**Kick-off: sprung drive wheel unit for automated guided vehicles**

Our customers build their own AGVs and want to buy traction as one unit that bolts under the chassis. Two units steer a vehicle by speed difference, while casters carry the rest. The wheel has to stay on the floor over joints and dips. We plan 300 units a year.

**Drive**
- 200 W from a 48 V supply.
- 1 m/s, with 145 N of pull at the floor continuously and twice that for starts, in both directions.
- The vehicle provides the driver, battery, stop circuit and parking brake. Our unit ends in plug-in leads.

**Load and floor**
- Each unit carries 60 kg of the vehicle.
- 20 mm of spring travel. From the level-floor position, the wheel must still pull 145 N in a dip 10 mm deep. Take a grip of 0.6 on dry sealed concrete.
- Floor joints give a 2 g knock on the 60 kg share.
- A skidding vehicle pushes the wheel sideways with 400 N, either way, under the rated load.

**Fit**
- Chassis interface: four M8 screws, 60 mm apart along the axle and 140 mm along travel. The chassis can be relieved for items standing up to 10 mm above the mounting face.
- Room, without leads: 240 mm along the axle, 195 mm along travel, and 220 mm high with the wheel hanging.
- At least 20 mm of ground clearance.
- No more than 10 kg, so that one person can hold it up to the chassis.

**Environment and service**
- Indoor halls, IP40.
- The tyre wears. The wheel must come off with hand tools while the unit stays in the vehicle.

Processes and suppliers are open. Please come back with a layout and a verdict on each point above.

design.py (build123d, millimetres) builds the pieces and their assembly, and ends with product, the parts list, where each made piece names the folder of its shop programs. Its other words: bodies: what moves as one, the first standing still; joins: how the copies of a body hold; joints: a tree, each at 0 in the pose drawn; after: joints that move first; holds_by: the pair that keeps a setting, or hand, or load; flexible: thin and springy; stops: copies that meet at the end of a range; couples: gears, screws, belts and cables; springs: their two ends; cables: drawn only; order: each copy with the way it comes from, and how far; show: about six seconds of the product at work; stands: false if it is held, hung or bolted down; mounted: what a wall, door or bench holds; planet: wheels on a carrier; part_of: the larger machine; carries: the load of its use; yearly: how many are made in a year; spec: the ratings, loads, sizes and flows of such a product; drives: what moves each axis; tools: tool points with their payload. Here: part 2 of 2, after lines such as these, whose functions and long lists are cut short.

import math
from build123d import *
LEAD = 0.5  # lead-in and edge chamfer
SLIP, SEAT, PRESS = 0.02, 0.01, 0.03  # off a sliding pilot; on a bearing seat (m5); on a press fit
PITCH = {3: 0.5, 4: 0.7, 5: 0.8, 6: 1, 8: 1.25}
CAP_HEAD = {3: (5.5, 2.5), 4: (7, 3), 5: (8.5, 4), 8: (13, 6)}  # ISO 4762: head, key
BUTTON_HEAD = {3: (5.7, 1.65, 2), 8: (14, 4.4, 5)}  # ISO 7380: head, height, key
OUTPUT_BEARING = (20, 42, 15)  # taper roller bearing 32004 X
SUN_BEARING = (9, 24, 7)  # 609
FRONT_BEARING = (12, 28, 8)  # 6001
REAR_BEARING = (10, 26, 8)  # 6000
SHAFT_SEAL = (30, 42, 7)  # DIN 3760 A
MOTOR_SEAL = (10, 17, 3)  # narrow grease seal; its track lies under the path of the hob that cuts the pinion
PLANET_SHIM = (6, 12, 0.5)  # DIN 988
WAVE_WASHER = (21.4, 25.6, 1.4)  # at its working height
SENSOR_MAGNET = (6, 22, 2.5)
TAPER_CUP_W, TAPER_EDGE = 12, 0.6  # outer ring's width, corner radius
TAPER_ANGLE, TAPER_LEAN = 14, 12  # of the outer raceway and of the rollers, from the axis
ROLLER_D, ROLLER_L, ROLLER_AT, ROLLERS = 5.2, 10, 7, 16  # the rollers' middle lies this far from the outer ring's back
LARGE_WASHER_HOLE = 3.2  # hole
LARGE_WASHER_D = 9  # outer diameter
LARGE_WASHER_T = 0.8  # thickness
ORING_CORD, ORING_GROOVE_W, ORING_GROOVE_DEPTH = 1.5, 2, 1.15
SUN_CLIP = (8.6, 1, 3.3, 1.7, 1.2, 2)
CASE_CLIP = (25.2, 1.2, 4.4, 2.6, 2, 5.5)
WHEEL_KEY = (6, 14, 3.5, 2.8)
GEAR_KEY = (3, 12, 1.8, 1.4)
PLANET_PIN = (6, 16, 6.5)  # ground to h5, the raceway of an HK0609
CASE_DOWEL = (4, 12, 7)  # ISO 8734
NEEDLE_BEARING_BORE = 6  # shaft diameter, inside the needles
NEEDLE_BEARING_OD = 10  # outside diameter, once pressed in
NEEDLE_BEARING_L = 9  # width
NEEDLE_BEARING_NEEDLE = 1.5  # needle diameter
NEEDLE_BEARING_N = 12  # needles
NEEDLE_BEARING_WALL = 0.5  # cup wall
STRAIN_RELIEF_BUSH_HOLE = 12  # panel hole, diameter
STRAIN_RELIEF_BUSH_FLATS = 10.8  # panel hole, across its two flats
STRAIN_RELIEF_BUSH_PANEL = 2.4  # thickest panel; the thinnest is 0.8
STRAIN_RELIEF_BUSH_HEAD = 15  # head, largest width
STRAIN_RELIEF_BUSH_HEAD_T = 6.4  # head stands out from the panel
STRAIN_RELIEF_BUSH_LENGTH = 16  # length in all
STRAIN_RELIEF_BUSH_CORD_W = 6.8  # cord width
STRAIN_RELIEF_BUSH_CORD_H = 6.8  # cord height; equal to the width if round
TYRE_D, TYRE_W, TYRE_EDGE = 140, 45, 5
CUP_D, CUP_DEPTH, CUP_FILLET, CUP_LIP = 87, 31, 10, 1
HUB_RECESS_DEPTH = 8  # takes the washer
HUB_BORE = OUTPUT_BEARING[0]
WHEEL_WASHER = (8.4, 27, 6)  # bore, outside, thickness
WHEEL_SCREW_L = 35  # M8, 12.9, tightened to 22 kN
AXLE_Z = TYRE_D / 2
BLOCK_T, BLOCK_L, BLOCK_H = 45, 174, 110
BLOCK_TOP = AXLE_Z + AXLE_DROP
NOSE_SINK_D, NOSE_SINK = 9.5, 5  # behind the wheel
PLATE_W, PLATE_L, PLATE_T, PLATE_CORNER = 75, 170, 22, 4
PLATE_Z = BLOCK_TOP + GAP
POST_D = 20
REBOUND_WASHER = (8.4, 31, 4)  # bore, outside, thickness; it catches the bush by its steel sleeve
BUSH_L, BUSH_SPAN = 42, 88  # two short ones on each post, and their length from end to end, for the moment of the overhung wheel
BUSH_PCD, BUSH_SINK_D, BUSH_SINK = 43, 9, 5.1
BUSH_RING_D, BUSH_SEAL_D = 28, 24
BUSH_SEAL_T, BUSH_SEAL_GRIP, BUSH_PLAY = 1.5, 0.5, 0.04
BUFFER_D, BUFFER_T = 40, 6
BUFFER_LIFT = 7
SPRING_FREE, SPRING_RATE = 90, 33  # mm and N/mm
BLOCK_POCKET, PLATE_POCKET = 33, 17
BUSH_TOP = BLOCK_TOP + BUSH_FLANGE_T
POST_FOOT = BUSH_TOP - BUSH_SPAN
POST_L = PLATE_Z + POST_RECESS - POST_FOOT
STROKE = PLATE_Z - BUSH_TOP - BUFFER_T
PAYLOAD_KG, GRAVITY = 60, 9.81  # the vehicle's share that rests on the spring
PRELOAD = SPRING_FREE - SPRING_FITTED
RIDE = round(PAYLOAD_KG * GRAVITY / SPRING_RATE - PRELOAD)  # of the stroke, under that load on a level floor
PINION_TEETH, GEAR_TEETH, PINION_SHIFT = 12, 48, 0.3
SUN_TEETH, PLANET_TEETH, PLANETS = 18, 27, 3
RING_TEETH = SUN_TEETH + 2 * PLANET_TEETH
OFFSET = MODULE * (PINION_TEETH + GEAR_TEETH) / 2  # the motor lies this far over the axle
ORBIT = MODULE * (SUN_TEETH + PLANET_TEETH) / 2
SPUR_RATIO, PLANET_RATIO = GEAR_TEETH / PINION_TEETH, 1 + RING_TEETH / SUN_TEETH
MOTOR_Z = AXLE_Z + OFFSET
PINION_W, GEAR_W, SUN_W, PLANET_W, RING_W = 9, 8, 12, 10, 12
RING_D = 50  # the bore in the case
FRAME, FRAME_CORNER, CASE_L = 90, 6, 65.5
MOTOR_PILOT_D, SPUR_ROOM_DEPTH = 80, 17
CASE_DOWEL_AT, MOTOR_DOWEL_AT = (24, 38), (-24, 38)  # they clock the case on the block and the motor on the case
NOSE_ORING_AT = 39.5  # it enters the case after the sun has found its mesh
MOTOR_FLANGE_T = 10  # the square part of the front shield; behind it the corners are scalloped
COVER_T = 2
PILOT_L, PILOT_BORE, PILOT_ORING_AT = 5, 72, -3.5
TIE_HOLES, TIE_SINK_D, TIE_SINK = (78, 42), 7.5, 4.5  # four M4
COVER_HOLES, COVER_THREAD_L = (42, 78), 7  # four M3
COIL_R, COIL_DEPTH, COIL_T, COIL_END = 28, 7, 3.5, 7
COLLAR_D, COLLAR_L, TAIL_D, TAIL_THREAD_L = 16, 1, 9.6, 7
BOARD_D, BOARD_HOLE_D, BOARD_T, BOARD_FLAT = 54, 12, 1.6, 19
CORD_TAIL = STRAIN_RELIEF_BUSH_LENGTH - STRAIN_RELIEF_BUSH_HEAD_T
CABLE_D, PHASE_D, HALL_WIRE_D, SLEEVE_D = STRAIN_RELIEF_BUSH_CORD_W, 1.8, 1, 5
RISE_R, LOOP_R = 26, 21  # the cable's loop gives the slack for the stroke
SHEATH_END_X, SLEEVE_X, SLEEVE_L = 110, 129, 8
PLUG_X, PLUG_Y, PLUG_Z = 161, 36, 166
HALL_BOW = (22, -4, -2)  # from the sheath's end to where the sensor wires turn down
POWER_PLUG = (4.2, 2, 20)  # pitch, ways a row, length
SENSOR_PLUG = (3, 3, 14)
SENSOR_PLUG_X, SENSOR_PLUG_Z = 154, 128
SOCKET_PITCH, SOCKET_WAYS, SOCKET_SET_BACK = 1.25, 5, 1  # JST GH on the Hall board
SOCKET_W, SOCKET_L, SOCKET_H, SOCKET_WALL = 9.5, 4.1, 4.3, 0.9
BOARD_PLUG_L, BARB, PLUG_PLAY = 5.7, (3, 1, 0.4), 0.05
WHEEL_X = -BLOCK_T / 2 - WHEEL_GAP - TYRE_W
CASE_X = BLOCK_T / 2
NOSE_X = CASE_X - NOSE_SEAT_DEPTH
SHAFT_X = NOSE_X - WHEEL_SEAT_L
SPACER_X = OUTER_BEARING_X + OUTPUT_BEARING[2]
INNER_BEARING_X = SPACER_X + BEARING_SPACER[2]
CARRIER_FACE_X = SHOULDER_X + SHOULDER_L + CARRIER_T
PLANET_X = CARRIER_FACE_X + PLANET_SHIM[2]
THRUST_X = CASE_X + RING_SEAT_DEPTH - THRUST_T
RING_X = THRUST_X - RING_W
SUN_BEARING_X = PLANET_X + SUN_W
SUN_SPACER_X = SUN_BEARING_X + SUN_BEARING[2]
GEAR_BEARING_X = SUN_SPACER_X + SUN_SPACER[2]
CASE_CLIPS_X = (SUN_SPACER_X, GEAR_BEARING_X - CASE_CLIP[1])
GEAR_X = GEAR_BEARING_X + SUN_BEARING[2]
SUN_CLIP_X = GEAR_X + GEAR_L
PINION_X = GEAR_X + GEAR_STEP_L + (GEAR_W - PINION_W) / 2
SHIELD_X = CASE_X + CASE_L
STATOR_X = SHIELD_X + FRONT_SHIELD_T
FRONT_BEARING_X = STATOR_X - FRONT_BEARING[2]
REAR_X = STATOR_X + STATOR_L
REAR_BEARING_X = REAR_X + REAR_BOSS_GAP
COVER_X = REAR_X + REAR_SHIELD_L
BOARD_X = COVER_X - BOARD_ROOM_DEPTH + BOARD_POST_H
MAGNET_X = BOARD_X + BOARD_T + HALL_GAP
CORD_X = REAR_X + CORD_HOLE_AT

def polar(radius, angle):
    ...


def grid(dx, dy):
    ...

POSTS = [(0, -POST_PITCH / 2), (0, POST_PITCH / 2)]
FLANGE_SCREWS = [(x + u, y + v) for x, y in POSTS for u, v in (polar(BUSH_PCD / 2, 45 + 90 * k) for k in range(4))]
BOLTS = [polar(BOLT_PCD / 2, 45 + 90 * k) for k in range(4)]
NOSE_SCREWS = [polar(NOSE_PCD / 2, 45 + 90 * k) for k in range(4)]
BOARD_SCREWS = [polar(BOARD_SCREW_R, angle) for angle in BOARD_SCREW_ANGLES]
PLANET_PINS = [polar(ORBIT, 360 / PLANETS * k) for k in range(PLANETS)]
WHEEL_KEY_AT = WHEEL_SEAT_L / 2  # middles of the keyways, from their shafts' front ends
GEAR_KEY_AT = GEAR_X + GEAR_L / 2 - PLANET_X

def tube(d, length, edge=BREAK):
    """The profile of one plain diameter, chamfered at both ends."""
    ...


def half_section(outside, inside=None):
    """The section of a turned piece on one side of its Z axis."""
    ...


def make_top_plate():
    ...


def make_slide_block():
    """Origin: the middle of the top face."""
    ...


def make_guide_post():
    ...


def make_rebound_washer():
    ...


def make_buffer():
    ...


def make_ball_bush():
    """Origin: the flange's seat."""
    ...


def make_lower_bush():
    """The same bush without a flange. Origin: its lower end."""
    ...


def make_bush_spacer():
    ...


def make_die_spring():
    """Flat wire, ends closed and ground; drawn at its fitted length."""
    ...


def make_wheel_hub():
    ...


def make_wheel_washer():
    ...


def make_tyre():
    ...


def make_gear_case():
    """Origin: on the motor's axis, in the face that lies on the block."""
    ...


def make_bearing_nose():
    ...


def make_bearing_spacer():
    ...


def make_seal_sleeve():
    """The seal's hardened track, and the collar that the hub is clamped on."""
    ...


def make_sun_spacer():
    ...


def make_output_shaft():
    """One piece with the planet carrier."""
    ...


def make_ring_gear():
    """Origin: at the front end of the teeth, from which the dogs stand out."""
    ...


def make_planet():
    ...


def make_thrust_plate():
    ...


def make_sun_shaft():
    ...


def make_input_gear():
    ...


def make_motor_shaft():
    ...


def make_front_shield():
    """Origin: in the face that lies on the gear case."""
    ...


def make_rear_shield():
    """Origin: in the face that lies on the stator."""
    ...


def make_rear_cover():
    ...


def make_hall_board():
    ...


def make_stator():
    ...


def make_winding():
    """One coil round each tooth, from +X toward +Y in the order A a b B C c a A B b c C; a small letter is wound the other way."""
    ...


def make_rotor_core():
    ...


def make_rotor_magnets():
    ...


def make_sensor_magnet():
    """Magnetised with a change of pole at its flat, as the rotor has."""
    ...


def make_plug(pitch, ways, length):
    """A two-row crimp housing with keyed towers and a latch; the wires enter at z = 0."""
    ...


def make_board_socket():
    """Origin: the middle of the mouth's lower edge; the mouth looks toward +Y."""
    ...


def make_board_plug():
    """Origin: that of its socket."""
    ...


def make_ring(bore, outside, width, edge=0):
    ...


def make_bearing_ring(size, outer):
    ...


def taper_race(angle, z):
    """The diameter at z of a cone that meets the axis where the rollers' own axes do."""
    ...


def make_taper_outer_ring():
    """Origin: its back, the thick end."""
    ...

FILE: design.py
def make_taper_inner_ring():
    """With its rollers and cage. Origin: that of its outer ring."""
    bore, _, width = OUTPUT_BEARING
    half = TAPER_ANGLE - TAPER_LEAN
    low, high = ROLLER_AT - ROLLER_L / 2, ROLLER_AT + ROLLER_L / 2 + LEAD
    small, large = (taper_race(TAPER_LEAN - half, z) + 5 * SLIP for z in (low, high))
    ribs = [(small + ROLLER_D / 4, 0), (small + ROLLER_D / 4, low), (small, low), (large, high), (large + 0.7 * ROLLER_D, high), (large + 0.7 * ROLLER_D, width)]
    cage = [[(taper_race(TAPER_LEAN, z) + share * ROLLER_D, z) for z in (low - 1, high + 1)] for share in (0.4, 0.2)]
    flare = ROLLER_L / 2 * math.tan(math.radians(half))
    with BuildPart() as ring:
        revolve(half_section(ribs, tube(bore, width, -TAPER_EDGE)), Axis.Z)
        with Locations(*[place * Pos(0, 0, ROLLER_AT) * Rot(0, TAPER_LEAN, 0) for place in PolarLocations(taper_race(TAPER_LEAN, ROLLER_AT) / 2, ROLLERS).local_locations]):
            Cone(ROLLER_D / 2 - flare, ROLLER_D / 2 + flare, ROLLER_L)
        revolve(half_section(*cage), Axis.Z)
    return ring.part


def make_needle_bearing_cup():
    with BuildPart() as cup:
        Cylinder(NEEDLE_BEARING_OD / 2, NEEDLE_BEARING_L)
        fillet(cup.edges().filter_by(GeomType.CIRCLE), 0.8 * NEEDLE_BEARING_WALL)  # drawn and rolled over
        Cylinder(NEEDLE_BEARING_OD / 2 - NEEDLE_BEARING_WALL, NEEDLE_BEARING_L - 2 * NEEDLE_BEARING_WALL, mode=Mode.SUBTRACT)
        Cylinder(NEEDLE_BEARING_BORE / 2 + 0.2 * NEEDLE_BEARING_NEEDLE, NEEDLE_BEARING_L, mode=Mode.SUBTRACT)  # the lips keep the cage in
    return Pos(0, 0, NEEDLE_BEARING_L / 2) * cup.part


def make_needle_bearing_needles():
    middle, room = (NEEDLE_BEARING_BORE + NEEDLE_BEARING_NEEDLE) / 2, NEEDLE_BEARING_L - 2 * NEEDLE_BEARING_WALL
    with BuildPart() as needles:
        Cylinder(middle + 0.25 * NEEDLE_BEARING_NEEDLE, room - 0.2)  # the cage
        Cylinder(middle - 0.2 * NEEDLE_BEARING_NEEDLE, room, mode=Mode.SUBTRACT)
        with PolarLocations(middle, NEEDLE_BEARING_N):
            Cylinder(NEEDLE_BEARING_NEEDLE / 2 - 0.01, room - 0.4 * NEEDLE_BEARING_NEEDLE - 0.6)
    return Pos(0, 0, NEEDLE_BEARING_L / 2) * needles.part


def make_strain_relief_bush_bushing():
    tail, corner = STRAIN_RELIEF_BUSH_LENGTH - STRAIN_RELIEF_BUSH_HEAD_T, min(STRAIN_RELIEF_BUSH_CORD_W, STRAIN_RELIEF_BUSH_CORD_H) / 2 - 0.01
    with BuildPart() as bushing:
        Cylinder(STRAIN_RELIEF_BUSH_HOLE / 2 - 0.1, STRAIN_RELIEF_BUSH_PANEL + 0.1, align=(Align.CENTER, Align.CENTER, Align.MAX))
        with Locations((0, 0, -tail)):
            Cone(STRAIN_RELIEF_BUSH_HOLE / 2 - 0.9, STRAIN_RELIEF_BUSH_HOLE / 2 + 0.5, tail - STRAIN_RELIEF_BUSH_PANEL - 0.1, align=(Align.CENTER, Align.CENTER, Align.MIN))  # snaps behind the panel
        Box(2 * STRAIN_RELIEF_BUSH_HOLE, STRAIN_RELIEF_BUSH_FLATS - 0.2, 2 * STRAIN_RELIEF_BUSH_LENGTH, mode=Mode.INTERSECT)
        with BuildSketch():
            Circle(STRAIN_RELIEF_BUSH_HEAD / 2)
            Rectangle(STRAIN_RELIEF_BUSH_HEAD, STRAIN_RELIEF_BUSH_FLATS + 2.4, mode=Mode.INTERSECT)
        extrude(amount=STRAIN_RELIEF_BUSH_HEAD_T)
        fillet(bushing.faces().sort_by(Axis.Z)[-1].edges(), 0.8)
        with BuildSketch(Plane.XY.offset(-tail)):
            RectangleRounded(STRAIN_RELIEF_BUSH_CORD_W, STRAIN_RELIEF_BUSH_CORD_H, corner)
        extrude(amount=STRAIN_RELIEF_BUSH_LENGTH, mode=Mode.SUBTRACT)
        for y, z in ((0.5, -tail), (-0.5, -0.35 * tail), (0.5, 0.4 * STRAIN_RELIEF_BUSH_HEAD_T)):
            with BuildSketch(Plane.XY.offset(z)):
                with Locations((0, y)):
                    RectangleRounded(STRAIN_RELIEF_BUSH_CORD_W, STRAIN_RELIEF_BUSH_CORD_H, corner)
            extrude(amount=0.4 * tail, mode=Mode.SUBTRACT)  # what stays between are the ridges that bend and grip the cord
        with Locations((0, 0, -tail)):
            Box(2 * STRAIN_RELIEF_BUSH_HOLE, 0.3, tail, align=(Align.CENTER, Align.CENTER, Align.MIN), mode=Mode.SUBTRACT)  # split between the halves
        with Locations((0, 0, 0)):
            Box(STRAIN_RELIEF_BUSH_HEAD, 0.3, STRAIN_RELIEF_BUSH_HEAD_T, align=(Align.MAX, Align.CENTER, Align.MIN), mode=Mode.SUBTRACT)  # the other side of the head is the hinge
    return bushing.part


def make_large_washer_washer():
    with BuildPart() as washer:
        Cylinder(LARGE_WASHER_D / 2, LARGE_WASHER_T, align=(Align.CENTER, Align.CENTER, Align.MIN))
        fillet(washer.edges().filter_by(GeomType.CIRCLE).sort_by(Axis.Z)[-1], 0.2 * LARGE_WASHER_T)  # the punch rolls one edge over
        Hole(LARGE_WASHER_HOLE / 2)
    return washer.part


def make_oring(outside):
    with BuildPart() as oring:
        Torus((outside - ORING_CORD) / 2, ORING_CORD / 2)
    return oring.part


def make_shaft_seal(bore, outside, width):
    """The lip faces the grease, toward +Z."""
    case = [(0.93, 0), (1, 0.1), (1, 0.9), (0.93, 1), (0.76, 1), (0.72, 0.95), (0.72, 0.28)]
    lip = [(0.3, 0.28), (0.25, 0.42), (0.3, 0.56), (0.3, 0.76), (0.36, 0.8), (0.36, 0.88), (0.3, 0.95), (0.23, 0.95), (0, 0.72), (0.205, 0.28), (0.22, 0)]
    with BuildPart() as seal:
        with BuildSketch(Plane.XZ):
            Polygon(*[(bore / 2 + u * (outside - bore) / 2, v * width) for u, v in case], *[(bore / 2 + u * width, v * width) for u, v in lip], align=None)
        revolve(axis=Axis.Z)
    return seal.part


def make_wave_washer(sheet=0.3):
    bore, outside, high = WAVE_WASHER
    rim = lambda d: Edge.make_spline([(*polar(d / 2, a), (high - sheet) / 2 * (1 + math.cos(math.radians(3 * a)))) for a in range(0, 360, 10)], periodic=True)
    with BuildPart() as washer:
        extrude(Face.make_surface_from_curves(rim(bore), rim(outside)), sheet, dir=(0, 0, 1))
    return washer.part


def make_shaft_clip(root, thick, lug, width, plier, gap):
    across = gap / 2 + plier
    with BuildPart() as clip:
        with BuildSketch():
            with Locations((0, 0.2 * width)):
                Circle(root / 2 + 0.8 * width)
            with Locations((-across, -0.3 * root), (across, -0.3 * root)):
                Rectangle(2 * plier, root, align=(Align.CENTER, Align.MAX))
            Circle(root / 2 + lug, mode=Mode.INTERSECT)
            Circle(root / 2, mode=Mode.SUBTRACT)
            Rectangle(gap, 2 * root, align=(Align.CENTER, Align.MAX), mode=Mode.SUBTRACT)
            with Locations(*[(side * across, -math.sqrt((root / 2 + lug - plier) ** 2 - across**2)) for side in (-1, 1)]):
                Circle(plier / 2, mode=Mode.SUBTRACT)
        extrude(amount=thick)
    return clip.part


def make_bore_clip(root, thick, lug, width, plier, gap):
    reach, across = root / 2 - lug + plier, gap / 2 + plier
    turn = math.degrees(math.asin(across / reach))
    with BuildPart() as clip:
        with BuildSketch():
            Circle(root)
            with Locations((0, -0.2 * width)):
                Circle(root / 2 - 0.8 * width, mode=Mode.SUBTRACT)
            with Locations(*[Rot(0, 0, side * turn) * Pos(-side * gap / 4, -root / 2) for side in (-1, 1)]):
                Rectangle(2 * plier + gap / 2, 2 * lug)
            Circle(root / 2, mode=Mode.INTERSECT)
            Rectangle(gap, root, align=(Align.CENTER, Align.MAX), mode=Mode.SUBTRACT)
            with Locations(*[polar(reach, side * turn - 90) for side in (-1, 1)]):
                Circle(plier / 2, mode=Mode.SUBTRACT)
        extrude(amount=thick)
    return clip.part


def make_key(width, length, *_):
    with BuildPart() as key:
        with BuildSketch():
            SlotOverall(length, width)
        extrude(amount=width)
        chamfer(key.edges().filter_by(Plane.XY), 0.06 * width)
    return key.part


def make_dowel(d, length, *_):
    with BuildPart() as dowel:
        revolve(half_section(tube(d, length)), Axis.Z)
    return dowel.part


def make_cap_screw(size, length):
    head, key = CAP_HEAD[size]
    with BuildPart() as screw:
        revolve(half_section([(size, -length, PITCH[size] / 2), (size, 0), (head, 0), (head, size, size / 11)]), Axis.Z)
        with BuildSketch(Plane.XY.offset(size)):
            RegularPolygon(key / 2, 6, major_radius=False)
        extrude(amount=-0.55 * size, mode=Mode.SUBTRACT)
    return screw.part


def make_button_screw(size, length):
    head, high, key = BUTTON_HEAD[size]
    with BuildPart() as screw:
        revolve(half_section([(size, -length, PITCH[size] / 2), (size, 0), (head, 0), (head, high, -0.85 * high)]), Axis.Z)
        with BuildSketch(Plane.XY.offset(high)):
            RegularPolygon(key / 2, 6, major_radius=False)
        extrude(amount=-0.6 * high, mode=Mode.SUBTRACT)
    return screw.part


# Places
def axle(x, u=0, v=0):
    """On the axle at x, with Z toward the motor; u along Y and v upward."""
    return Plane((x, u, AXLE_Z + v), x_dir=(0, 1, 0), z_dir=(1, 0, 0)).location


def motor(x, u=0, v=0):
    return axle(x, u, OFFSET + v)


def point(place, *offset):
    return [round(c, 3) for c in (place * Pos(*offset or (0, 0, 0))).position]


FLIP = Rot(180, 0, 0)
KEY_TO_X = Rot(0, 90, 0)
ROTOR_TURN = Rot(0, 0, 180 / PINION_TEETH)  # a gap of the pinion faces the input gear
NEAR_BUFFER_Z = BUSH_TOP + BUFFER_LIFT
NEEDLE_X = PLANET_X + (PLANET_W - NEEDLE_BEARING_L) / 2
CORD_PLACE = Pos(CORD_X, 0, MOTOR_Z + FRAME / 2)
SOCKET_PLACE = motor(BOARD_X + BOARD_T, 0, BOARD_FLAT - SOCKET_SET_BACK)
SHEATH_END = Pos(SHEATH_END_X, PLUG_Y, PLUG_Z)
POWER_PLACE = Pos(PLUG_X, PLUG_Y, PLUG_Z) * Rot(0, 90, 0) * Rot(0, 0, -90)
SENSOR_PLACE = Pos(SENSOR_PLUG_X, PLUG_Y, SENSOR_PLUG_Z) * FLIP * Rot(0, 0, -90)

if __name__ == "__main__":
    post, buffer, bush = make_guide_post(), make_buffer(), make_ball_bush()
    lower_bush, bush_spacer = make_lower_bush(), make_bush_spacer()
    bush_seal, lower_seal = (make_ring(POST_D - BUSH_SEAL_GRIP, BUSH_SEAL_D, BUSH_SEAL_T) for _ in range(2))
    post_screw, rebound_screw, flange_screw, nose_screw = make_cap_screw(8, 30), make_button_screw(8, 16), make_cap_screw(5, 12), make_cap_screw(5, 12)
    bolt, tie_screw, board_screw, cover_screw = make_cap_screw(8, 90), make_cap_screw(4, 45), make_cap_screw(3, 6), make_button_screw(3, 8)
    rebound_washer, shim = make_rebound_washer(), make_ring(PLANET_SHIM[0] + 3 * SLIP, *PLANET_SHIM[1:])
    planet, needle_cup, needles = make_planet(), make_needle_bearing_cup(), make_needle_bearing_needles()
    planet_pin, case_dowel, case_clip = make_dowel(*PLANET_PIN), make_dowel(*CASE_DOWEL), make_bore_clip(*CASE_CLIP)
    output_inner, output_outer = make_taper_inner_ring(), make_taper_outer_ring()
    sun_inner, sun_outer = (make_bearing_ring(SUN_BEARING, outer) for outer in (False, True))
    orbit = PolarLocations(ORBIT, PLANETS).local_locations
    output_bearings, sun_bearings = (axle(SPACER_X) * FLIP, axle(INNER_BEARING_X)), (SUN_BEARING_X, GEAR_BEARING_X)
    assembly = Compound(children=[
        Pos(0, 0, PLATE_Z) * make_top_plate(),  # Top plate-1
        *[Pos(x, y, POST_FOOT) * post for x, y in POSTS],  # Guide post
        *[Pos(x, y, PLATE_Z + PLATE_T) * post_screw for x, y in POSTS],  # Post screw
        *[Pos(x, y, POST_FOOT) * FLIP * rebound_washer for x, y in POSTS],  # Rebound washer
        *[Pos(x, y, POST_FOOT - REBOUND_WASHER[2]) * FLIP * rebound_screw for x, y in POSTS],  # Rebound screw
        *[Pos(x, y, z) * buffer for (x, y), z in zip(POSTS, (NEAR_BUFFER_Z, PLATE_Z - BUFFER_T))],  # Buffer
        Pos(0, 0, BLOCK_TOP - BLOCK_POCKET) * make_die_spring(),  # Die spring-1
        Pos(0, 0, BLOCK_TOP) * make_slide_block(),  # Slide block-1
        *[Pos(x, y, BLOCK_TOP) * bush for x, y in POSTS],  # Ball bush
        *[Pos(x, y, z) * bush_seal for x, y in POSTS for z in (BUSH_TOP - LEAD - BUSH_SEAL_T, BUSH_TOP - BUSH_L + LEAD)],  # Ball bush seal
        *[Pos(x, y, POST_FOOT + BUSH_L) * bush_spacer for x, y in POSTS],  # Bush spacer
        *[Pos(x, y, POST_FOOT) * lower_bush for x, y in POSTS],  # Lower bush
        *[Pos(x, y, z) * lower_seal for x, y in POSTS for z in (POST_FOOT + BUSH_L - LEAD - BUSH_SEAL_T, POST_FOOT + LEAD)],  # Lower bush seal
        *[Pos(x, y, BUSH_TOP - BUSH_SINK) * flange_screw for x, y in FLANGE_SCREWS],  # Flange screw
        axle(WHEEL_X) * make_wheel_hub(),  # Wheel hub-1
        axle(WHEEL_X) * make_tyre(),  # Tyre-1
        axle(WHEEL_X + CUP_DEPTH + HUB_RECESS_DEPTH) * FLIP * make_wheel_washer(),  # Wheel washer-1
        axle(WHEEL_X + CUP_DEPTH + HUB_RECESS_DEPTH - WHEEL_WASHER[2]) * FLIP * make_cap_screw(8, WHEEL_SCREW_L),  # Wheel screw-1
        axle(SHAFT_X + WHEEL_KEY_AT, HUB_BORE / 2 - WHEEL_KEY[2]) * KEY_TO_X * make_key(*WHEEL_KEY),  # Wheel key-1
        axle(SHAFT_X) * make_output_shaft(),  # Output shaft-1
        axle(NOSE_X) * make_bearing_nose(),  # Bearing nose-1
        *[axle(NOSE_SINK - BLOCK_T / 2, u, v) * FLIP * nose_screw for u, v in NOSE_SCREWS],  # Nose screw
        axle(NOSE_X + NOSE_ORING_AT + ORING_GROOVE_W / 2) * make_oring(RING_D),  # Nose O-ring-1
        axle(NOSE_X) * make_shaft_seal(*SHAFT_SEAL),  # Shaft seal-1
        axle(NOSE_X) * make_seal_sleeve(),  # Seal sleeve-1
        *[place * output_inner for place in output_bearings],  # Output bearing inner
        *[place * output_outer for place in output_bearings],  # Output bearing outer
        axle(SPACER_X) * make_bearing_spacer(),  # Bearing spacer-1
        *[axle(CARRIER_FACE_X - PLANET_PIN[2]) * place * planet_pin for place in orbit],  # Planet pin
        *[axle(CARRIER_FACE_X) * place * shim for place in orbit],  # Planet shim
        *[axle(PLANET_X) * place * planet for place in orbit],  # Planet
        *[axle(NEEDLE_X) * place * needle_cup for place in orbit],  # Needle cup
        *[axle(NEEDLE_X) * place * needles for place in orbit],  # Needles
        axle(RING_X) * make_ring_gear(),  # Ring gear-1
        axle(THRUST_X) * make_thrust_plate(),  # Thrust plate-1
        motor(CASE_X) * make_gear_case(),  # Gear case-1
        *[place * case_dowel for place in (motor(CASE_X + CASE_DOWEL[2], *CASE_DOWEL_AT) * FLIP, motor(SHIELD_X - CASE_DOWEL[2], *MOTOR_DOWEL_AT))],  # Case dowel
        axle(PLANET_X) * make_sun_shaft(),  # Sun shaft-1
        *[axle(x) * sun_inner for x in sun_bearings],  # Sun bearing inner
        *[axle(x) * sun_outer for x in sun_bearings],  # Sun bearing outer
        axle(SUN_SPACER_X) * make_sun_spacer(),  # Sun spacer-1
        *[axle(x) * case_clip for x in CASE_CLIPS_X],  # Case circlip
        axle(PLANET_X + GEAR_KEY_AT, SUN_BEARING[0] / 2 - GEAR_KEY[2]) * KEY_TO_X * make_key(*GEAR_KEY),  # Gear key-1
        axle(GEAR_X) * make_input_gear(),  # Input gear-1
        axle(SUN_CLIP_X) * make_shaft_clip(*SUN_CLIP),  # Sun circlip-1
        motor(SHIELD_X) * make_front_shield(),  # Front shield-1
        motor(SHIELD_X + PILOT_ORING_AT + ORING_GROOVE_W / 2) * make_oring(MOTOR_PILOT_D),  # Motor O-ring-1
        motor(SHIELD_X + MOTOR_SEAL[2]) * FLIP * make_shaft_seal(*MOTOR_SEAL),  # Motor seal-1
        *[motor(SHIELD_X + MOTOR_FLANGE_T, u, v) * bolt for u, v in BOLTS],  # Gearmotor screw
        motor(PINION_X) * ROTOR_TURN * make_motor_shaft(),  # Motor shaft-1
        motor(FRONT_BEARING_X) * make_bearing_ring(FRONT_BEARING, False),  # Front bearing inner-1
        motor(FRONT_BEARING_X) * make_bearing_ring(FRONT_BEARING, True),  # Front bearing outer-1
        motor(STATOR_X + COLLAR_L) * ROTOR_TURN * make_rotor_core(),  # Rotor core-1
        motor(STATOR_X + COLLAR_L) * ROTOR_TURN * make_rotor_magnets(),  # Rotor magnets-1
        motor(STATOR_X) * make_stator(),  # Stator-1
        motor(STATOR_X) * make_winding(),  # Stator winding-1
        motor(REAR_BEARING_X) * make_bearing_ring(REAR_BEARING, False),  # Rear bearing inner-1
        motor(REAR_BEARING_X) * make_bearing_ring(REAR_BEARING, True),  # Rear bearing outer-1
        motor(REAR_BEARING_X + REAR_BEARING[2]) * make_wave_washer(),  # Wave washer-1
        motor(REAR_X) * make_rear_shield(),  # Rear shield-1
        *[motor(COVER_X - TIE_SINK, u, v) * tie_screw for u, v in grid(*TIE_HOLES)],  # Tie screw
        motor(BOARD_X) * make_hall_board(),  # Hall board-1
        *[motor(BOARD_X + BOARD_T, u, v) * board_screw for u, v in BOARD_SCREWS],  # Board screw
        motor(MAGNET_X) * ROTOR_TURN * make_sensor_magnet(),  # Sensor magnet-1
        motor(MAGNET_X + SENSOR_MAGNET[2]) * make_large_washer_washer(),  # Magnet washer-1
        motor(MAGNET_X + SENSOR_MAGNET[2] + LARGE_WASHER_T) * make_button_screw(3, 6),  # Magnet screw-1
        SOCKET_PLACE * make_board_socket(),  # Board socket-1
        SOCKET_PLACE * make_board_plug(),  # Board plug-1
        CORD_PLACE * Rot(0, 0, 90) * make_strain_relief_bush_bushing(),  # Cord bushing-1
        motor(COVER_X) * make_rear_cover(),  # Rear cover-1
        *[motor(COVER_X + COVER_T, u, v) * cover_screw for u, v in grid(*COVER_HOLES)],  # Cover screw
        POWER_PLACE * make_plug(*POWER_PLUG),  # Power plug-1
        SENSOR_PLACE * make_plug(*SENSOR_PLUG),  # Sensor plug-1
    ])


def copies(name, count):
    return [f"{name}-{k + 1}" for k in range(count)]


def bearing(name, k=1):
    return [f"{name} bearing inner-{k}", f"{name} bearing outer-{k}"]


def put(names, side=None, travel=0):
    step = {"put": [names] if isinstance(names, str) else names}
    return step | {"from": side, "travel": travel} if side else step


UP, DOWN, OUTBOARD, INBOARD, SIDE = [0, 0, 1], [0, 0, -1], [-1, 0, 0], [1, 0, 0], [0, 1, 0]
MOTOR_WATTS, MOTOR_RPM, EFFICIENCY, OVERLOAD = 200, 3000, 0.9, 2
RATIO = SPUR_RATIO * PLANET_RATIO
WHEEL_TORQUE = round(MOTOR_WATTS / (MOTOR_RPM * math.pi / 30) * RATIO * EFFICIENCY, 1)
BUMP_LOAD = SPRING_RATE * (PRELOAD + STROKE)  # the spring's force when the buffers touch
KNOCK_LOAD = round(2 * PAYLOAD_KG * GRAVITY)  # over a floor joint
SKID_LOAD = 400  # the tyre slides sideways under the rated load and the module's own weight, at a grip of 0.6
MOTOR_SET = "brushless motor stator and rotor set, 90 frame, 48 V 200 W, 0.64 N m at 3000 rpm, rotor bore 14 with a flat"
BALL_BUSH = "linear ball bush LMK20UU, 20 x 32 x 42, square flange 42, sealed, 880 N"
LOWER_BUSH = "linear ball bush LM20UU, 20 x 32 x 42, sealed, 880 N"
NEEDLE_UNIT = "drawn cup needle bearing HK0609, 6 x 10 x 9"
TAPER_UNIT = "taper roller bearing 32004, 20 x 42 x 15"
BALL_BEARINGS = [("Sun", 609, SUN_BEARING, (4, 11)), ("Front", 6001, FRONT_BEARING, (6, 15)), ("Rear", 6000, REAR_BEARING, (5, 14))]  # with the grams of inner and outer ring
GEAR_STEEL, TOUGH_STEEL, ALUMINIUM = "case-hardening steel 16MnCr5", "alloy steel 42CrMo4", "aluminium 6061-T6"
# Cores: colour, place in the sheath (sideways, downward), cavity in the plug (along a row, row)
PHASES = [("yellow", (0, -1.8), (0.5, -0.5)), ("blue", (1.6, -0.9), (-0.5, -0.5)), ("green", (1.6, 1), (0.5, 0.5))]
HALL_WIRES = [("red", (0, 2.3), (1, -0.5)), ("yellow", (-2, -0.4), (-1, 0.5)), ("green", (-1.3, 1.3), (0, -0.5)), ("blue", (-0.8, -0.2), (0, 0.5)), ("black", (0, 1), (1, 0.5))]


def cable(d, finish, *stations):
    return {"d": d, "finish": finish, "through": [["slide", at, heading] for at, heading in stations]}


def sheath():
    x = CORD_X - RISE_R
    return cable(
        CABLE_D, "black rubber", (point(CORD_PLACE, 0, 0, -CORD_TAIL), UP), (point(CORD_PLACE, 0, 0, STRAIN_RELIEF_BUSH_HEAD_T), UP),
        ([x, PLUG_Y - 2 * LOOP_R, PLUG_Z], OUTBOARD), ([x - LOOP_R, PLUG_Y - LOOP_R, PLUG_Z], SIDE), ([x, PLUG_Y, PLUG_Z], INBOARD), (point(SHEATH_END), INBOARD))


def phase_ends(k, colour, core, cavity):
    """One core, from the winding into the sheath and from the sheath to the power plug."""
    bundle = [(point(Pos(x, PLUG_Y, PLUG_Z), 0, core[0] * share, -core[1] * share), INBOARD) for x, share in ((SHEATH_END_X, 1), (SLEEVE_X + SLEEVE_L / 2, 0.7))]
    across = (k - 1) * PHASE_D
    return [
        cable(PHASE_D, f"{colour} plastic", (point(motor(REAR_X + COIL_END), across, COIL_R + PHASE_D / 2), INBOARD), (point(CORD_PLACE, -PHASE_D / 2, across, -CORD_TAIL), UP)),
        cable(PHASE_D, f"{colour} plastic", *bundle, (point(POWER_PLACE, *(POWER_PLUG[0] * c for c in cavity), PHASE_D), INBOARD))]


def hall_ends(k, colour, core, cavity):
    """One core, from the board's plug into the sheath and from the sheath to the sensor plug."""
    across = SOCKET_WAYS // 2 - k
    return [
        cable(HALL_WIRE_D, f"{colour} plastic", (point(SOCKET_PLACE, across * SOCKET_PITCH, SOCKET_WALL - SOCKET_L + BOARD_PLUG_L, SOCKET_H / 2), UP),
              (point(CORD_PLACE, HALL_WIRE_D, across * HALL_WIRE_D, -CORD_TAIL), UP)),
        cable(HALL_WIRE_D, f"{colour} plastic", (point(SHEATH_END, 0, core[0], -core[1]), INBOARD), (point(SHEATH_END * Pos(HALL_BOW), 0, core[0], -core[1]), [1, 0, -0.4]),
              (point(SENSOR_PLACE, *(SENSOR_PLUG[0] * c for c in cavity), PHASE_D), DOWN))]


product = {
    "name": "Sprung AGV drive wheel module, 200 W",
    "yearly": 300,
    "part_of": "automated guided vehicle",
    "stands": False,
    "mounted": ["Top plate-1"],
    "pieces": {
        "Top plate": {"folder": "top_plate", "material": ALUMINIUM, "finish": "aluminium"},
        "Slide block": {"folder": "slide_block", "material": ALUMINIUM, "finish": "aluminium"},
        "Guide post": {"folder": "guide_post", "material": "hardened shaft steel", "finish": "blackened steel"},
        "Buffer": {"folder": "buffer", "material": "TPU", "finish": "#cfd01c plastic"},
        "Wheel hub": {"folder": "wheel_hub", "material": "steel C45", "finish": "blackened steel"},
        "Wheel washer": {"folder": "wheel_washer", "material": TOUGH_STEEL, "finish": "blackened steel"},
        "Tyre": {"folder": "tyre", "material": "rubber", "finish": "#f2e60a plastic"},
        "Gear case": {"folder": "gear_case", "material": ALUMINIUM, "finish": "#27334d paint"},
        "Bearing nose": {"folder": "bearing_nose", "material": ALUMINIUM, "finish": "aluminium"},
        "Bearing spacer": {"folder": "bearing_spacer", "material": "free-cutting steel 11SMnPb30", "finish": "steel"},
        "Output shaft": {"folder": "output_shaft", "material": TOUGH_STEEL, "finish": "ground steel"},
        "Ring gear": {"folder": "ring_gear", "material": TOUGH_STEEL, "finish": "steel"},
        "Planet": {"folder": "planet", "material": GEAR_STEEL, "finish": "steel"},
        "Thrust plate": {"folder": "thrust_plate", "material": "spring steel", "finish": "steel"},
        "Sun shaft": {"folder": "sun_shaft", "material": GEAR_STEEL, "finish": "steel"},

        "Input gear": {"folder": "input_gear", "material": GEAR_STEEL, "finish": "steel"},
        "Motor shaft": {"folder": "motor_shaft", "material": GEAR_STEEL, "finish": "steel"},
        "Front shield": {"folder": "front_shield", "material": ALUMINIUM, "finish": "aluminium"},
        "Rear shield": {"folder": "rear_shield", "material": ALUMINIUM, "finish": "aluminium"},
        "Rear cover": {"folder": "rear_cover", "material": "aluminium 5052-H32", "finish": "aluminium"},
        "Hall board": {"folder": "hall_board", "material": "FR4", "finish": "green"},
        "Rebound washer": {"folder": "rebound_washer", "material": "steel C45", "finish": "blackened steel"},
        "Seal sleeve": {"folder": "seal_sleeve", "material": "steel C45", "finish": "ground steel"},
        "Sun spacer": {"folder": "sun_spacer", "material": "free-cutting steel 11SMnPb30", "finish": "steel"},
        "Bush spacer": {"folder": "bush_spacer", "material": "free-cutting steel 11SMnPb30", "finish": "steel"},
        "Ball bush": {"bought": BALL_BUSH, "material": "bearing steel", "finish": "ground steel", "grams": 150},
        "Lower bush": {"bought": LOWER_BUSH, "material": "bearing steel", "finish": "ground steel", "grams": 90},
        "Lower bush seal": {"bought": LOWER_BUSH, "material": "rubber NBR", "finish": "black rubber", "grams": 0.3},
        "Ball bush seal": {"bought": BALL_BUSH, "material": "rubber NBR", "finish": "black rubber", "grams": 0.3},
        "Die spring": {"bought": f"die spring 22 x 11 x {SPRING_FREE}, medium load, flat wire, free length {SPRING_FREE} mm, rate {SPRING_RATE} N/mm, 950 N at most",
                       "material": "spring steel", "finish": "#141c78 paint", "grams": 100},
        "Stator": {"bought": MOTOR_SET, "material": "laminated silicon steel", "finish": "#262b33 paint", "grams": 510},
        "Stator winding": {"bought": MOTOR_SET, "material": "copper", "finish": "copper", "grams": 170},
        "Rotor core": {"bought": MOTOR_SET, "material": "laminated silicon steel", "finish": "steel", "grams": 135},
        "Rotor magnets": {"bought": MOTOR_SET, "material": "neodymium", "finish": "nickel", "grams": 47},
        "Sensor magnet": {"bought": "ring magnet 22 x 6 x 2.5, bore with a flat, 10 poles on its face, bonded neodymium", "material": "bonded neodymium", "finish": "dark grey plastic", "grams": 5},
        "Output bearing inner": {"bought": TAPER_UNIT, "material": "bearing steel 100Cr6 ring and rollers, pressed steel cage", "finish": "ground steel", "grams": 64},
        "Output bearing outer": {"bought": TAPER_UNIT, "material": "bearing steel 100Cr6", "finish": "ground steel", "grams": 33},
        **{f"{name} bearing {ring}": {"bought": "ball bearing {}-2RS C3, {} x {} x {}, sealed and greased".format(number, *size), "material": "bearing steel 100Cr6", "finish": "ground steel", "grams": mass}
           for name, number, size, grams in BALL_BEARINGS for ring, mass in zip(("inner", "outer"), grams)},
        "Needle cup": {"bought": NEEDLE_UNIT, "material": "case-hardened sheet steel", "finish": "bright steel", "grams": 1.4},
        "Needles": {"bought": NEEDLE_UNIT, "material": "bearing steel 100Cr6 needles in a steel cage", "finish": "bright steel", "grams": 1.1},
        "Shaft seal": {"bought": "rotary shaft seal 30 x 42 x 7, type A, nbr", "material": "rubber", "finish": "black rubber", "grams": 10},
        "Motor seal": {"bought": "rotary shaft seal 10 x 17 x 3, for grease, nbr", "material": "rubber", "finish": "black rubber", "grams": 1},
        **{f"{name} O-ring": {"bought": f"ORING {d - 2 * ORING_CORD:g}x{ORING_CORD}", "material": "rubber NBR"} for name, d in (("Nose", RING_D), ("Motor", MOTOR_PILOT_D))},
        "Wave washer": {"bought": "wave spring washer for bearing 6000, 25.6 x 21.4 x 0.3, 40 N", "material": "spring steel", "finish": "bright steel", "grams": 0.4, "flexible": True},
        "Sun circlip": {"bought": "shaft circlip DIN 471 9 x 1, groove 8.6 x 1.1", "material": "spring steel", "finish": "blackened spring steel", "grams": 0.3},
        "Case circlip": {"bought": "bore circlip DIN 472 24 x 1.2, groove 25.2 x 1.3", "material": "spring steel", "finish": "blackened spring steel", "grams": 1.4},
        "Wheel key": {"bought": "parallel key DIN6885 A 6 x 6 x 14, steel C45", "material": "steel C45", "finish": "bright steel", "grams": 3.6},
        "Gear key": {"bought": "parallel key DIN6885 A 3 x 3 x 12, steel C45", "material": "steel C45", "finish": "bright steel", "grams": 0.8},
        "Planet pin": {"bought": "hardened and ground pin 6 h5 x 16, bearing steel", "material": "hardened steel, 60 HRC", "finish": "ground steel", "grams": 3.5},
        "Case dowel": {"bought": "hardened dowel pin 4 m6 x 12, steel, ISO 8734", "material": "hardened steel, 60 HRC", "finish": "ground steel", "grams": 1.2},
        "Planet shim": {"bought": "shim ring 6 x 12 x 0.5, steel, DIN 988", "material": "steel strip, cold rolled", "finish": "steel", "grams": 0.3},
        "Magnet washer": {"bought": "large or penny washer ISO7093 M3, 9 x 0.8, zinc steel", "material": "mild steel", "finish": "zinc steel", "grams": 0.35},
        "Cord bushing": {"bought": "strain relief bushing, hole 12 x 10.8, round cord 6.8", "material": "pa6", "finish": "black plastic", "grams": 1.39},
        "Power plug": {"bought": "crimp plug, 2 x 2 ways, 4.2 mm pitch, keyed, 13 A", "material": "pa6", "finish": "#e6e4dc plastic", "grams": 3},
        "Board socket": {"bought": "board socket JST SM05B-GHS-TB, 5 ways, 1.25 mm pitch, 1 A", "material": "pa6", "finish": "#e6e4dc plastic", "grams": 0.2},
        "Board plug": {"bought": "crimp plug JST GHR-05V-S, 5 ways, 1.25 mm pitch, keyed, 1 A", "material": "pa6", "finish": "#e6e4dc plastic", "grams": 0.1},
        "Sensor plug": {"bought": "crimp plug, 2 x 3 ways, 3 mm pitch, keyed, 5 A", "material": "pa6", "finish": "#e6e4dc plastic", "grams": 2},
        **{name: {"bought": size, "finish": "blackened steel"} for name, size in (
            ("Post screw", "ISO4762 M8x30"), ("Rebound screw", "ISO7380 M8x16"), ("Flange screw", "ISO4762 M5x12"), ("Wheel screw", f"ISO4762 M8x{WHEEL_SCREW_L}"), ("Nose screw", "ISO4762 M5x12"),
            ("Gearmotor screw", "ISO4762 M8x90"), ("Tie screw", "ISO4762 M4x45"), ("Board screw", "ISO4762 M3x6"), ("Magnet screw", "ISO7380 M3x6"), ("Cover screw", "ISO7380 M3x8"))},
    },
    "bodies": {
        "chassis": ["Top plate-1", *copies("Guide post", 2), *copies("Post screw", 2), *copies("Rebound washer", 2), *copies("Rebound screw", 2), "Buffer-2", "Die spring-1"],
        "near buffer": ["Buffer-1"],
        "slide": [
            "Slide block-1", *copies("Bush spacer", 2), *copies("Lower bush", 2), *copies("Lower bush seal", 4), *copies("Ball bush", 2), *copies("Ball bush seal", 4), *copies("Flange screw", 8), *copies("Gearmotor screw", 4),
            "Gear case-1", *copies("Case dowel", 2), *copies("Case circlip", 2), *copies("Sun bearing outer", 2), "Ring gear-1", "Thrust plate-1",
            "Bearing nose-1", *copies("Nose screw", 4), "Nose O-ring-1", *copies("Output bearing outer", 2), "Shaft seal-1",
            "Front shield-1", "Motor O-ring-1", "Motor seal-1", "Front bearing outer-1", "Stator-1", "Stator winding-1", "Rear shield-1", "Rear bearing outer-1", "Wave washer-1", *copies("Tie screw", 4),
            "Hall board-1", *copies("Board screw", 3), "Board socket-1", "Board plug-1", "Rear cover-1", *copies("Cover screw", 4),
            "Cord bushing-1", "Power plug-1", "Sensor plug-1"],
        "wheel": [
            "Output shaft-1", "Wheel hub-1", "Tyre-1", "Wheel key-1", "Wheel washer-1", "Wheel screw-1", *copies("Output bearing inner", 2), "Bearing spacer-1", "Seal sleeve-1",
            *copies("Planet pin", PLANETS), *copies("Planet shim", PLANETS), *copies("Needles", PLANETS)],  # the needles roll round their pins
        **{f"planet {k}": [f"Planet-{k}", f"Needle cup-{k}"] for k in range(1, PLANETS + 1)},
        "sun": ["Sun shaft-1", *copies("Sun bearing inner", 2), "Sun spacer-1", "Gear key-1", "Input gear-1", "Sun circlip-1"],
        "rotor": ["Motor shaft-1", "Rotor core-1", "Rotor magnets-1", "Front bearing inner-1", "Rear bearing inner-1", "Sensor magnet-1", "Magnet washer-1", "Magnet screw-1"],
    },
    "joins": [
        ["Tyre-1", "Wheel hub-1", "overmould"],
        ["Buffer-2", "Guide post-2", "press"],
        *[[name, "Bearing nose-1", "press"] for name in ("Shaft seal-1", *copies("Output bearing outer", 2))],
        ["Motor seal-1", "Front shield-1", "press"],
        *[[name, f"Ball bush-{k // 2 + 1}", "press"] for k, name in enumerate(copies("Ball bush seal", 4))],
        *[[name, f"Lower bush-{k // 2 + 1}", "press"] for k, name in enumerate(copies("Lower bush seal", 4))],
        *[[name, "Slide block-1", "glue"] for name in copies("Lower bush", 2)],
        *[[name, "Gear case-1", "press"] for name in copies("Case dowel", 2)],
        *[[name, "Output shaft-1", "press"] for name in (*copies("Output bearing inner", 2), "Seal sleeve-1", *copies("Planet pin", PLANETS))],
        *[[cup, gear, "press"] for cup, gear in zip(copies("Needle cup", PLANETS), copies("Planet", PLANETS))],
        *[[name, "Sun shaft-1", "press"] for name in (*copies("Sun bearing inner", 2), "Input gear-1")],
        *[[name, "Motor shaft-1", "press"] for name in ("Front bearing inner-1", "Rear bearing inner-1", "Rotor core-1")],
        ["Wheel screw-1", "Output shaft-1", "glue"],
        ["Magnet screw-1", "Motor shaft-1", "glue"],
        *[[f"{name}-{k}", f"Guide post-{k}", "glue"] for name in ("Post screw", "Rebound screw") for k in (1, 2)],
        ["Sun circlip-1", "Sun shaft-1", "snap"],
        *[[name, "Gear case-1", "snap"] for name in copies("Case circlip", 2)],
        ["Cord bushing-1", "Rear shield-1", "snap"],
        ["Board socket-1", "Hall board-1", "solder"],
        ["Board plug-1", "Board socket-1", "snap"],
    ],
    "joints": [
        {"name": "suspension", "type": "slide", "on": "chassis", "moves": "slide", "at": [0, 0, BLOCK_TOP], "axis": UP, "range": [0, STROKE],
         "after": {"buffer": STROKE - BUFFER_LIFT}},
        {"name": "buffer", "type": "slide", "on": "chassis", "moves": "near buffer", "at": [*POSTS[0], NEAR_BUFFER_Z], "axis": UP,
         "range": [-BUFFER_LIFT, STROKE - BUFFER_LIFT], "holds_by": ["Buffer-1", "Guide post-1"]},
        {"name": "wheel", "type": "hinge", "on": "slide", "moves": "wheel", "at": point(axle(SPACER_X)), "axis": INBOARD},
        {"name": "sun", "type": "hinge", "on": "slide", "moves": "sun", "at": point(axle(SUN_SPACER_X)), "axis": INBOARD},
        {"name": "rotor", "type": "hinge", "on": "slide", "moves": "rotor", "at": point(motor(STATOR_X)), "axis": INBOARD},
        *[{"name": f"planet {k}", "type": "hinge", "on": "wheel", "moves": f"planet {k}", "at": point(axle(PLANET_X + PLANET_W / 2, *pin)), "axis": INBOARD} for k, pin in enumerate(PLANET_PINS, 1)],
    ],
    "stops": [
        {"joint": "suspension", "at": 0, "between": ["Lower bush-1", "Rebound washer-1"]},
        {"joint": "suspension", "at": STROKE, "between": ["Ball bush-2", "Buffer-2"]},
        {"joint": "buffer", "at": -BUFFER_LIFT, "between": ["Buffer-1", "Ball bush-1"]},
        {"joint": "buffer", "at": STROKE - BUFFER_LIFT, "between": ["Buffer-1", "Top plate-1"]},
    ],
    "couples": [
        *[{"follows": f"planet {k}", "drive": "wheel", "ratio": -RING_TEETH / PLANET_TEETH, "between": [f"Planet-{k}", "Ring gear-1"], "planet": True} for k in range(1, PLANETS + 1)],
        {"follows": "sun", "drive": "wheel", "ratio": PLANET_RATIO, "between": ["Sun shaft-1", "Planet-1"], "planet": True},
        {"follows": "rotor", "drive": "sun", "ratio": -SPUR_RATIO, "between": ["Motor shaft-1", "Input gear-1"]},
    ],
    "springs": [{"copy": "Die spring-1", "from": ["slide", [0, 0, BLOCK_TOP - BLOCK_POCKET]], "to": ["chassis", [0, 0, PLATE_Z + PLATE_POCKET]]}],
    "drives": [{"joint": "wheel", "by": ["Stator-1", "Rotor core-1"], "rated": WHEEL_TORQUE, "peak": OVERLOAD * WHEEL_TORQUE, "speed": 6 * MOTOR_RPM / RATIO, "brake": False}],
    "tools": [{"on": "Top plate-1", "at": [0, 0, PLATE_Z + PLATE_T], "payload_kg": PAYLOAD_KG}],
    "carries": [{"on": ["Tyre-1"], "newtons": BUMP_LOAD, "way": UP}],
    # Battery, fuse, stop button, contactor, driver and parking brake belong to the vehicle. The stop button has the driver brake the wheel at its current limit,
    # then drops the contactor, whose break contacts join the three phases through resistors: so the motor brakes when the power fails, too.
    # The driver's current limit protects the winding. The supply is extra-low voltage, so there is no earth wire.
    # 48 V, 5.5 A, 11 A peak: driver's bridge -> power plug -> three 1 mm2 cores of the motor cable -> stator winding, in star.
    # 5 V, 20 mA: driver's sensor supply -> sensor plug -> red and black cores -> J1 of the Hall board; U1 to U3 answer on yellow, blue and green.
    # The module has no holding brake, encoder or fan: the motor's heat leaves through its shields, the gear case and the block.
    "cables": [
        sheath(),
        *[end for k, wire in enumerate(PHASES) for end in phase_ends(k, *wire)],
        *[end for k, wire in enumerate(HALL_WIRES) for end in hall_ends(k, *wire)],
        cable(SLEEVE_D, "black rubber", *(([x, PLUG_Y, PLUG_Z], INBOARD) for x in (SLEEVE_X, SLEEVE_X + SLEEVE_L))),
    ],
    "order": [
        put("Top plate-1"),
        put(copies("Guide post", 2), DOWN, 20),
        put(copies("Post screw", 2), UP, 45),
        put("Buffer-2", DOWN, POST_L),
        put("Buffer-1", DOWN, POST_L),
        put("Die spring-1", DOWN, 20),
        {"group": "block", "steps": [
            put("Slide block-1"),
            put(["Ball bush-1", "Ball bush seal-1", "Ball bush seal-2"], UP, BUSH_L),
            put(["Ball bush-2", "Ball bush seal-3", "Ball bush seal-4"], UP, BUSH_L),
            put(copies("Flange screw", 8), UP, 25),
            put(copies("Bush spacer", 2), DOWN, BUSH_SPAN),
            *[put([f"Lower bush-{k}", f"Lower bush seal-{2 * k - 1}", f"Lower bush seal-{2 * k}"], DOWN, BUSH_SPAN) for k in (1, 2)]]},
        put("@block", DOWN, POST_L),  # two jack screws hold it against the spring until the washers are on
        put(copies("Rebound washer", 2), DOWN, 65),
        put(copies("Rebound screw", 2), DOWN, 80),
        {"group": "nose", "steps": [
            put("Bearing nose-1"),
            put("Nose O-ring-1", INBOARD, 20),
            put("Output bearing outer-1", OUTBOARD, 30),
            put("Output bearing outer-2", INBOARD, 30),
            {"group": "carrier", "steps": [
                put("Output shaft-1"),
                put(copies("Planet pin", PLANETS), INBOARD, 15),
                put("Output bearing inner-2", OUTBOARD, 65),
                put("Bearing spacer-1", OUTBOARD, 50)]},  # its length is gauged with the outer rings pressed in, for they close
            put("@carrier", INBOARD, 75),
            put("Output bearing inner-1", OUTBOARD, 45),
            put("Shaft seal-1", OUTBOARD, 30),
            put("Seal sleeve-1", OUTBOARD, 30),  # both wheel bearings are packed with grease
            put("Wheel key-1", SIDE, 35)]},
        put("@nose", INBOARD, 60),
        put(copies("Nose screw", 4), OUTBOARD, 25),
        put("Ring gear-1", INBOARD, 20),  # from here the axle stands upright, and the planets are meshed in the open, one at a time
        put(copies("Planet shim", PLANETS), INBOARD, 20),
        *[step for k in range(1, PLANETS + 1) for step in (
            {"group": f"planet {k}", "steps": [put(f"Planet-{k}"), put([f"Needle cup-{k}", f"Needles-{k}"], INBOARD, 15)]},
            put(f"@planet {k}", INBOARD, 20))],
        put("Thrust plate-1", INBOARD, 10),
        {"group": "sun", "steps": [put("Sun shaft-1"), put(bearing("Sun", 1), INBOARD, 40), put("Sun spacer-1", INBOARD, 35)]},
        {"group": "case", "steps": [
            put("Gear case-1"),
            put("Case dowel-1", OUTBOARD, 15),
            put("Case dowel-2", INBOARD, 15),
            put("Case circlip-1", INBOARD, 35),
            put("Case circlip-2", INBOARD, 30),
            put("@sun", OUTBOARD, 75),
            put(bearing("Sun", 2), INBOARD, 30),
            {"put": ["Gear key-1"], "path": [[0, 6, 0], [20, 0, 0]]},
            put("Input gear-1", INBOARD, 25),
            put("Sun circlip-1", INBOARD, 15)]},
        put("@case", INBOARD, 35),  # the input gear is turned until the sun drops between the planets
        {"group": "rotor", "steps": [
            put("Motor shaft-1"),
            put(["Rotor core-1", "Rotor magnets-1"], INBOARD, 50),
            put(bearing("Front"), OUTBOARD, 30),
            put(bearing("Rear"), INBOARD, 30)]},
        {"group": "motor", "steps": [
            put("Front shield-1"),
            put("Motor O-ring-1", OUTBOARD, 10),
            put("Motor seal-1", OUTBOARD, 15),
            put(["Stator-1", "Stator winding-1"], INBOARD, 20),
            put("@rotor", INBOARD, 60),
            put("Wave washer-1", INBOARD, 20),
            put("Rear shield-1", INBOARD, 35),
            put(copies("Tie screw", 4), INBOARD, 60),
            {"group": "board", "steps": [put("Hall board-1"), put("Board socket-1", INBOARD, 5)]},
            put("@board", INBOARD, 20),
            put(copies("Board screw", 3), INBOARD, 25),
            put("Sensor magnet-1", INBOARD, 15),
            put("Magnet washer-1", INBOARD, 10),
            put("Magnet screw-1", INBOARD, 15),
            put("Cord bushing-1", UP, 20),
            {"put": ["Board plug-1"], "path": [[0, 0, 5], [20, 0, 0]]},
            put("Rear cover-1", INBOARD, 10),
            put(copies("Cover screw", 4), INBOARD, 15)]},
        put("@motor", INBOARD, 25),
        put(copies("Gearmotor screw", 4), INBOARD, 140),
        {"group": "wheel", "steps": [put("Wheel hub-1"), put("Tyre-1", OUTBOARD, 50)]},
        put("@wheel", OUTBOARD, 40),
        put("Wheel washer-1", OUTBOARD, 45),
        put("Wheel screw-1", OUTBOARD, 75),
        put(["Power plug-1", "Sensor plug-1"], INBOARD, 20),
    ],
    "show": [
        {"move": {"suspension": BUFFER_LIFT}, "seconds": 0.5, "steady": True},
        {"move": {"suspension": RIDE, "buffer": RIDE - BUFFER_LIFT}, "seconds": 0.4, "steady": True},
        {"move": {"wheel": 360}, "seconds": 1.5, "steady": True},
        {"move": {"wheel": 480, "suspension": STROKE, "buffer": STROKE - BUFFER_LIFT}, "seconds": 0.5, "steady": True},
        {"move": {"wheel": 660, "suspension": 4}, "seconds": 0.75, "steady": True},
        {"move": {"wheel": 780, "suspension": RIDE}, "seconds": 0.5, "steady": True},
        {"move": {"wheel": 360}, "seconds": 1.75},
    ],
    "spec": {
        "grams": 8400,
        "volts": 48, "watts": MOTOR_WATTS,
        "ip": 40,  # the reducer is sealed, the motor only closed
        "loads": [
            {"joint": "wheel", "newton_metres": OVERLOAD * WHEEL_TORQUE},
            *[{"on": "Tyre-1", "newtons": load, "way": way, "at": [WHEEL_X + TYRE_W / 2, 0, 0]} for load, way in ((SKID_LOAD, INBOARD), (SKID_LOAD, OUTBOARD), (KNOCK_LOAD, UP))]],
    },
}
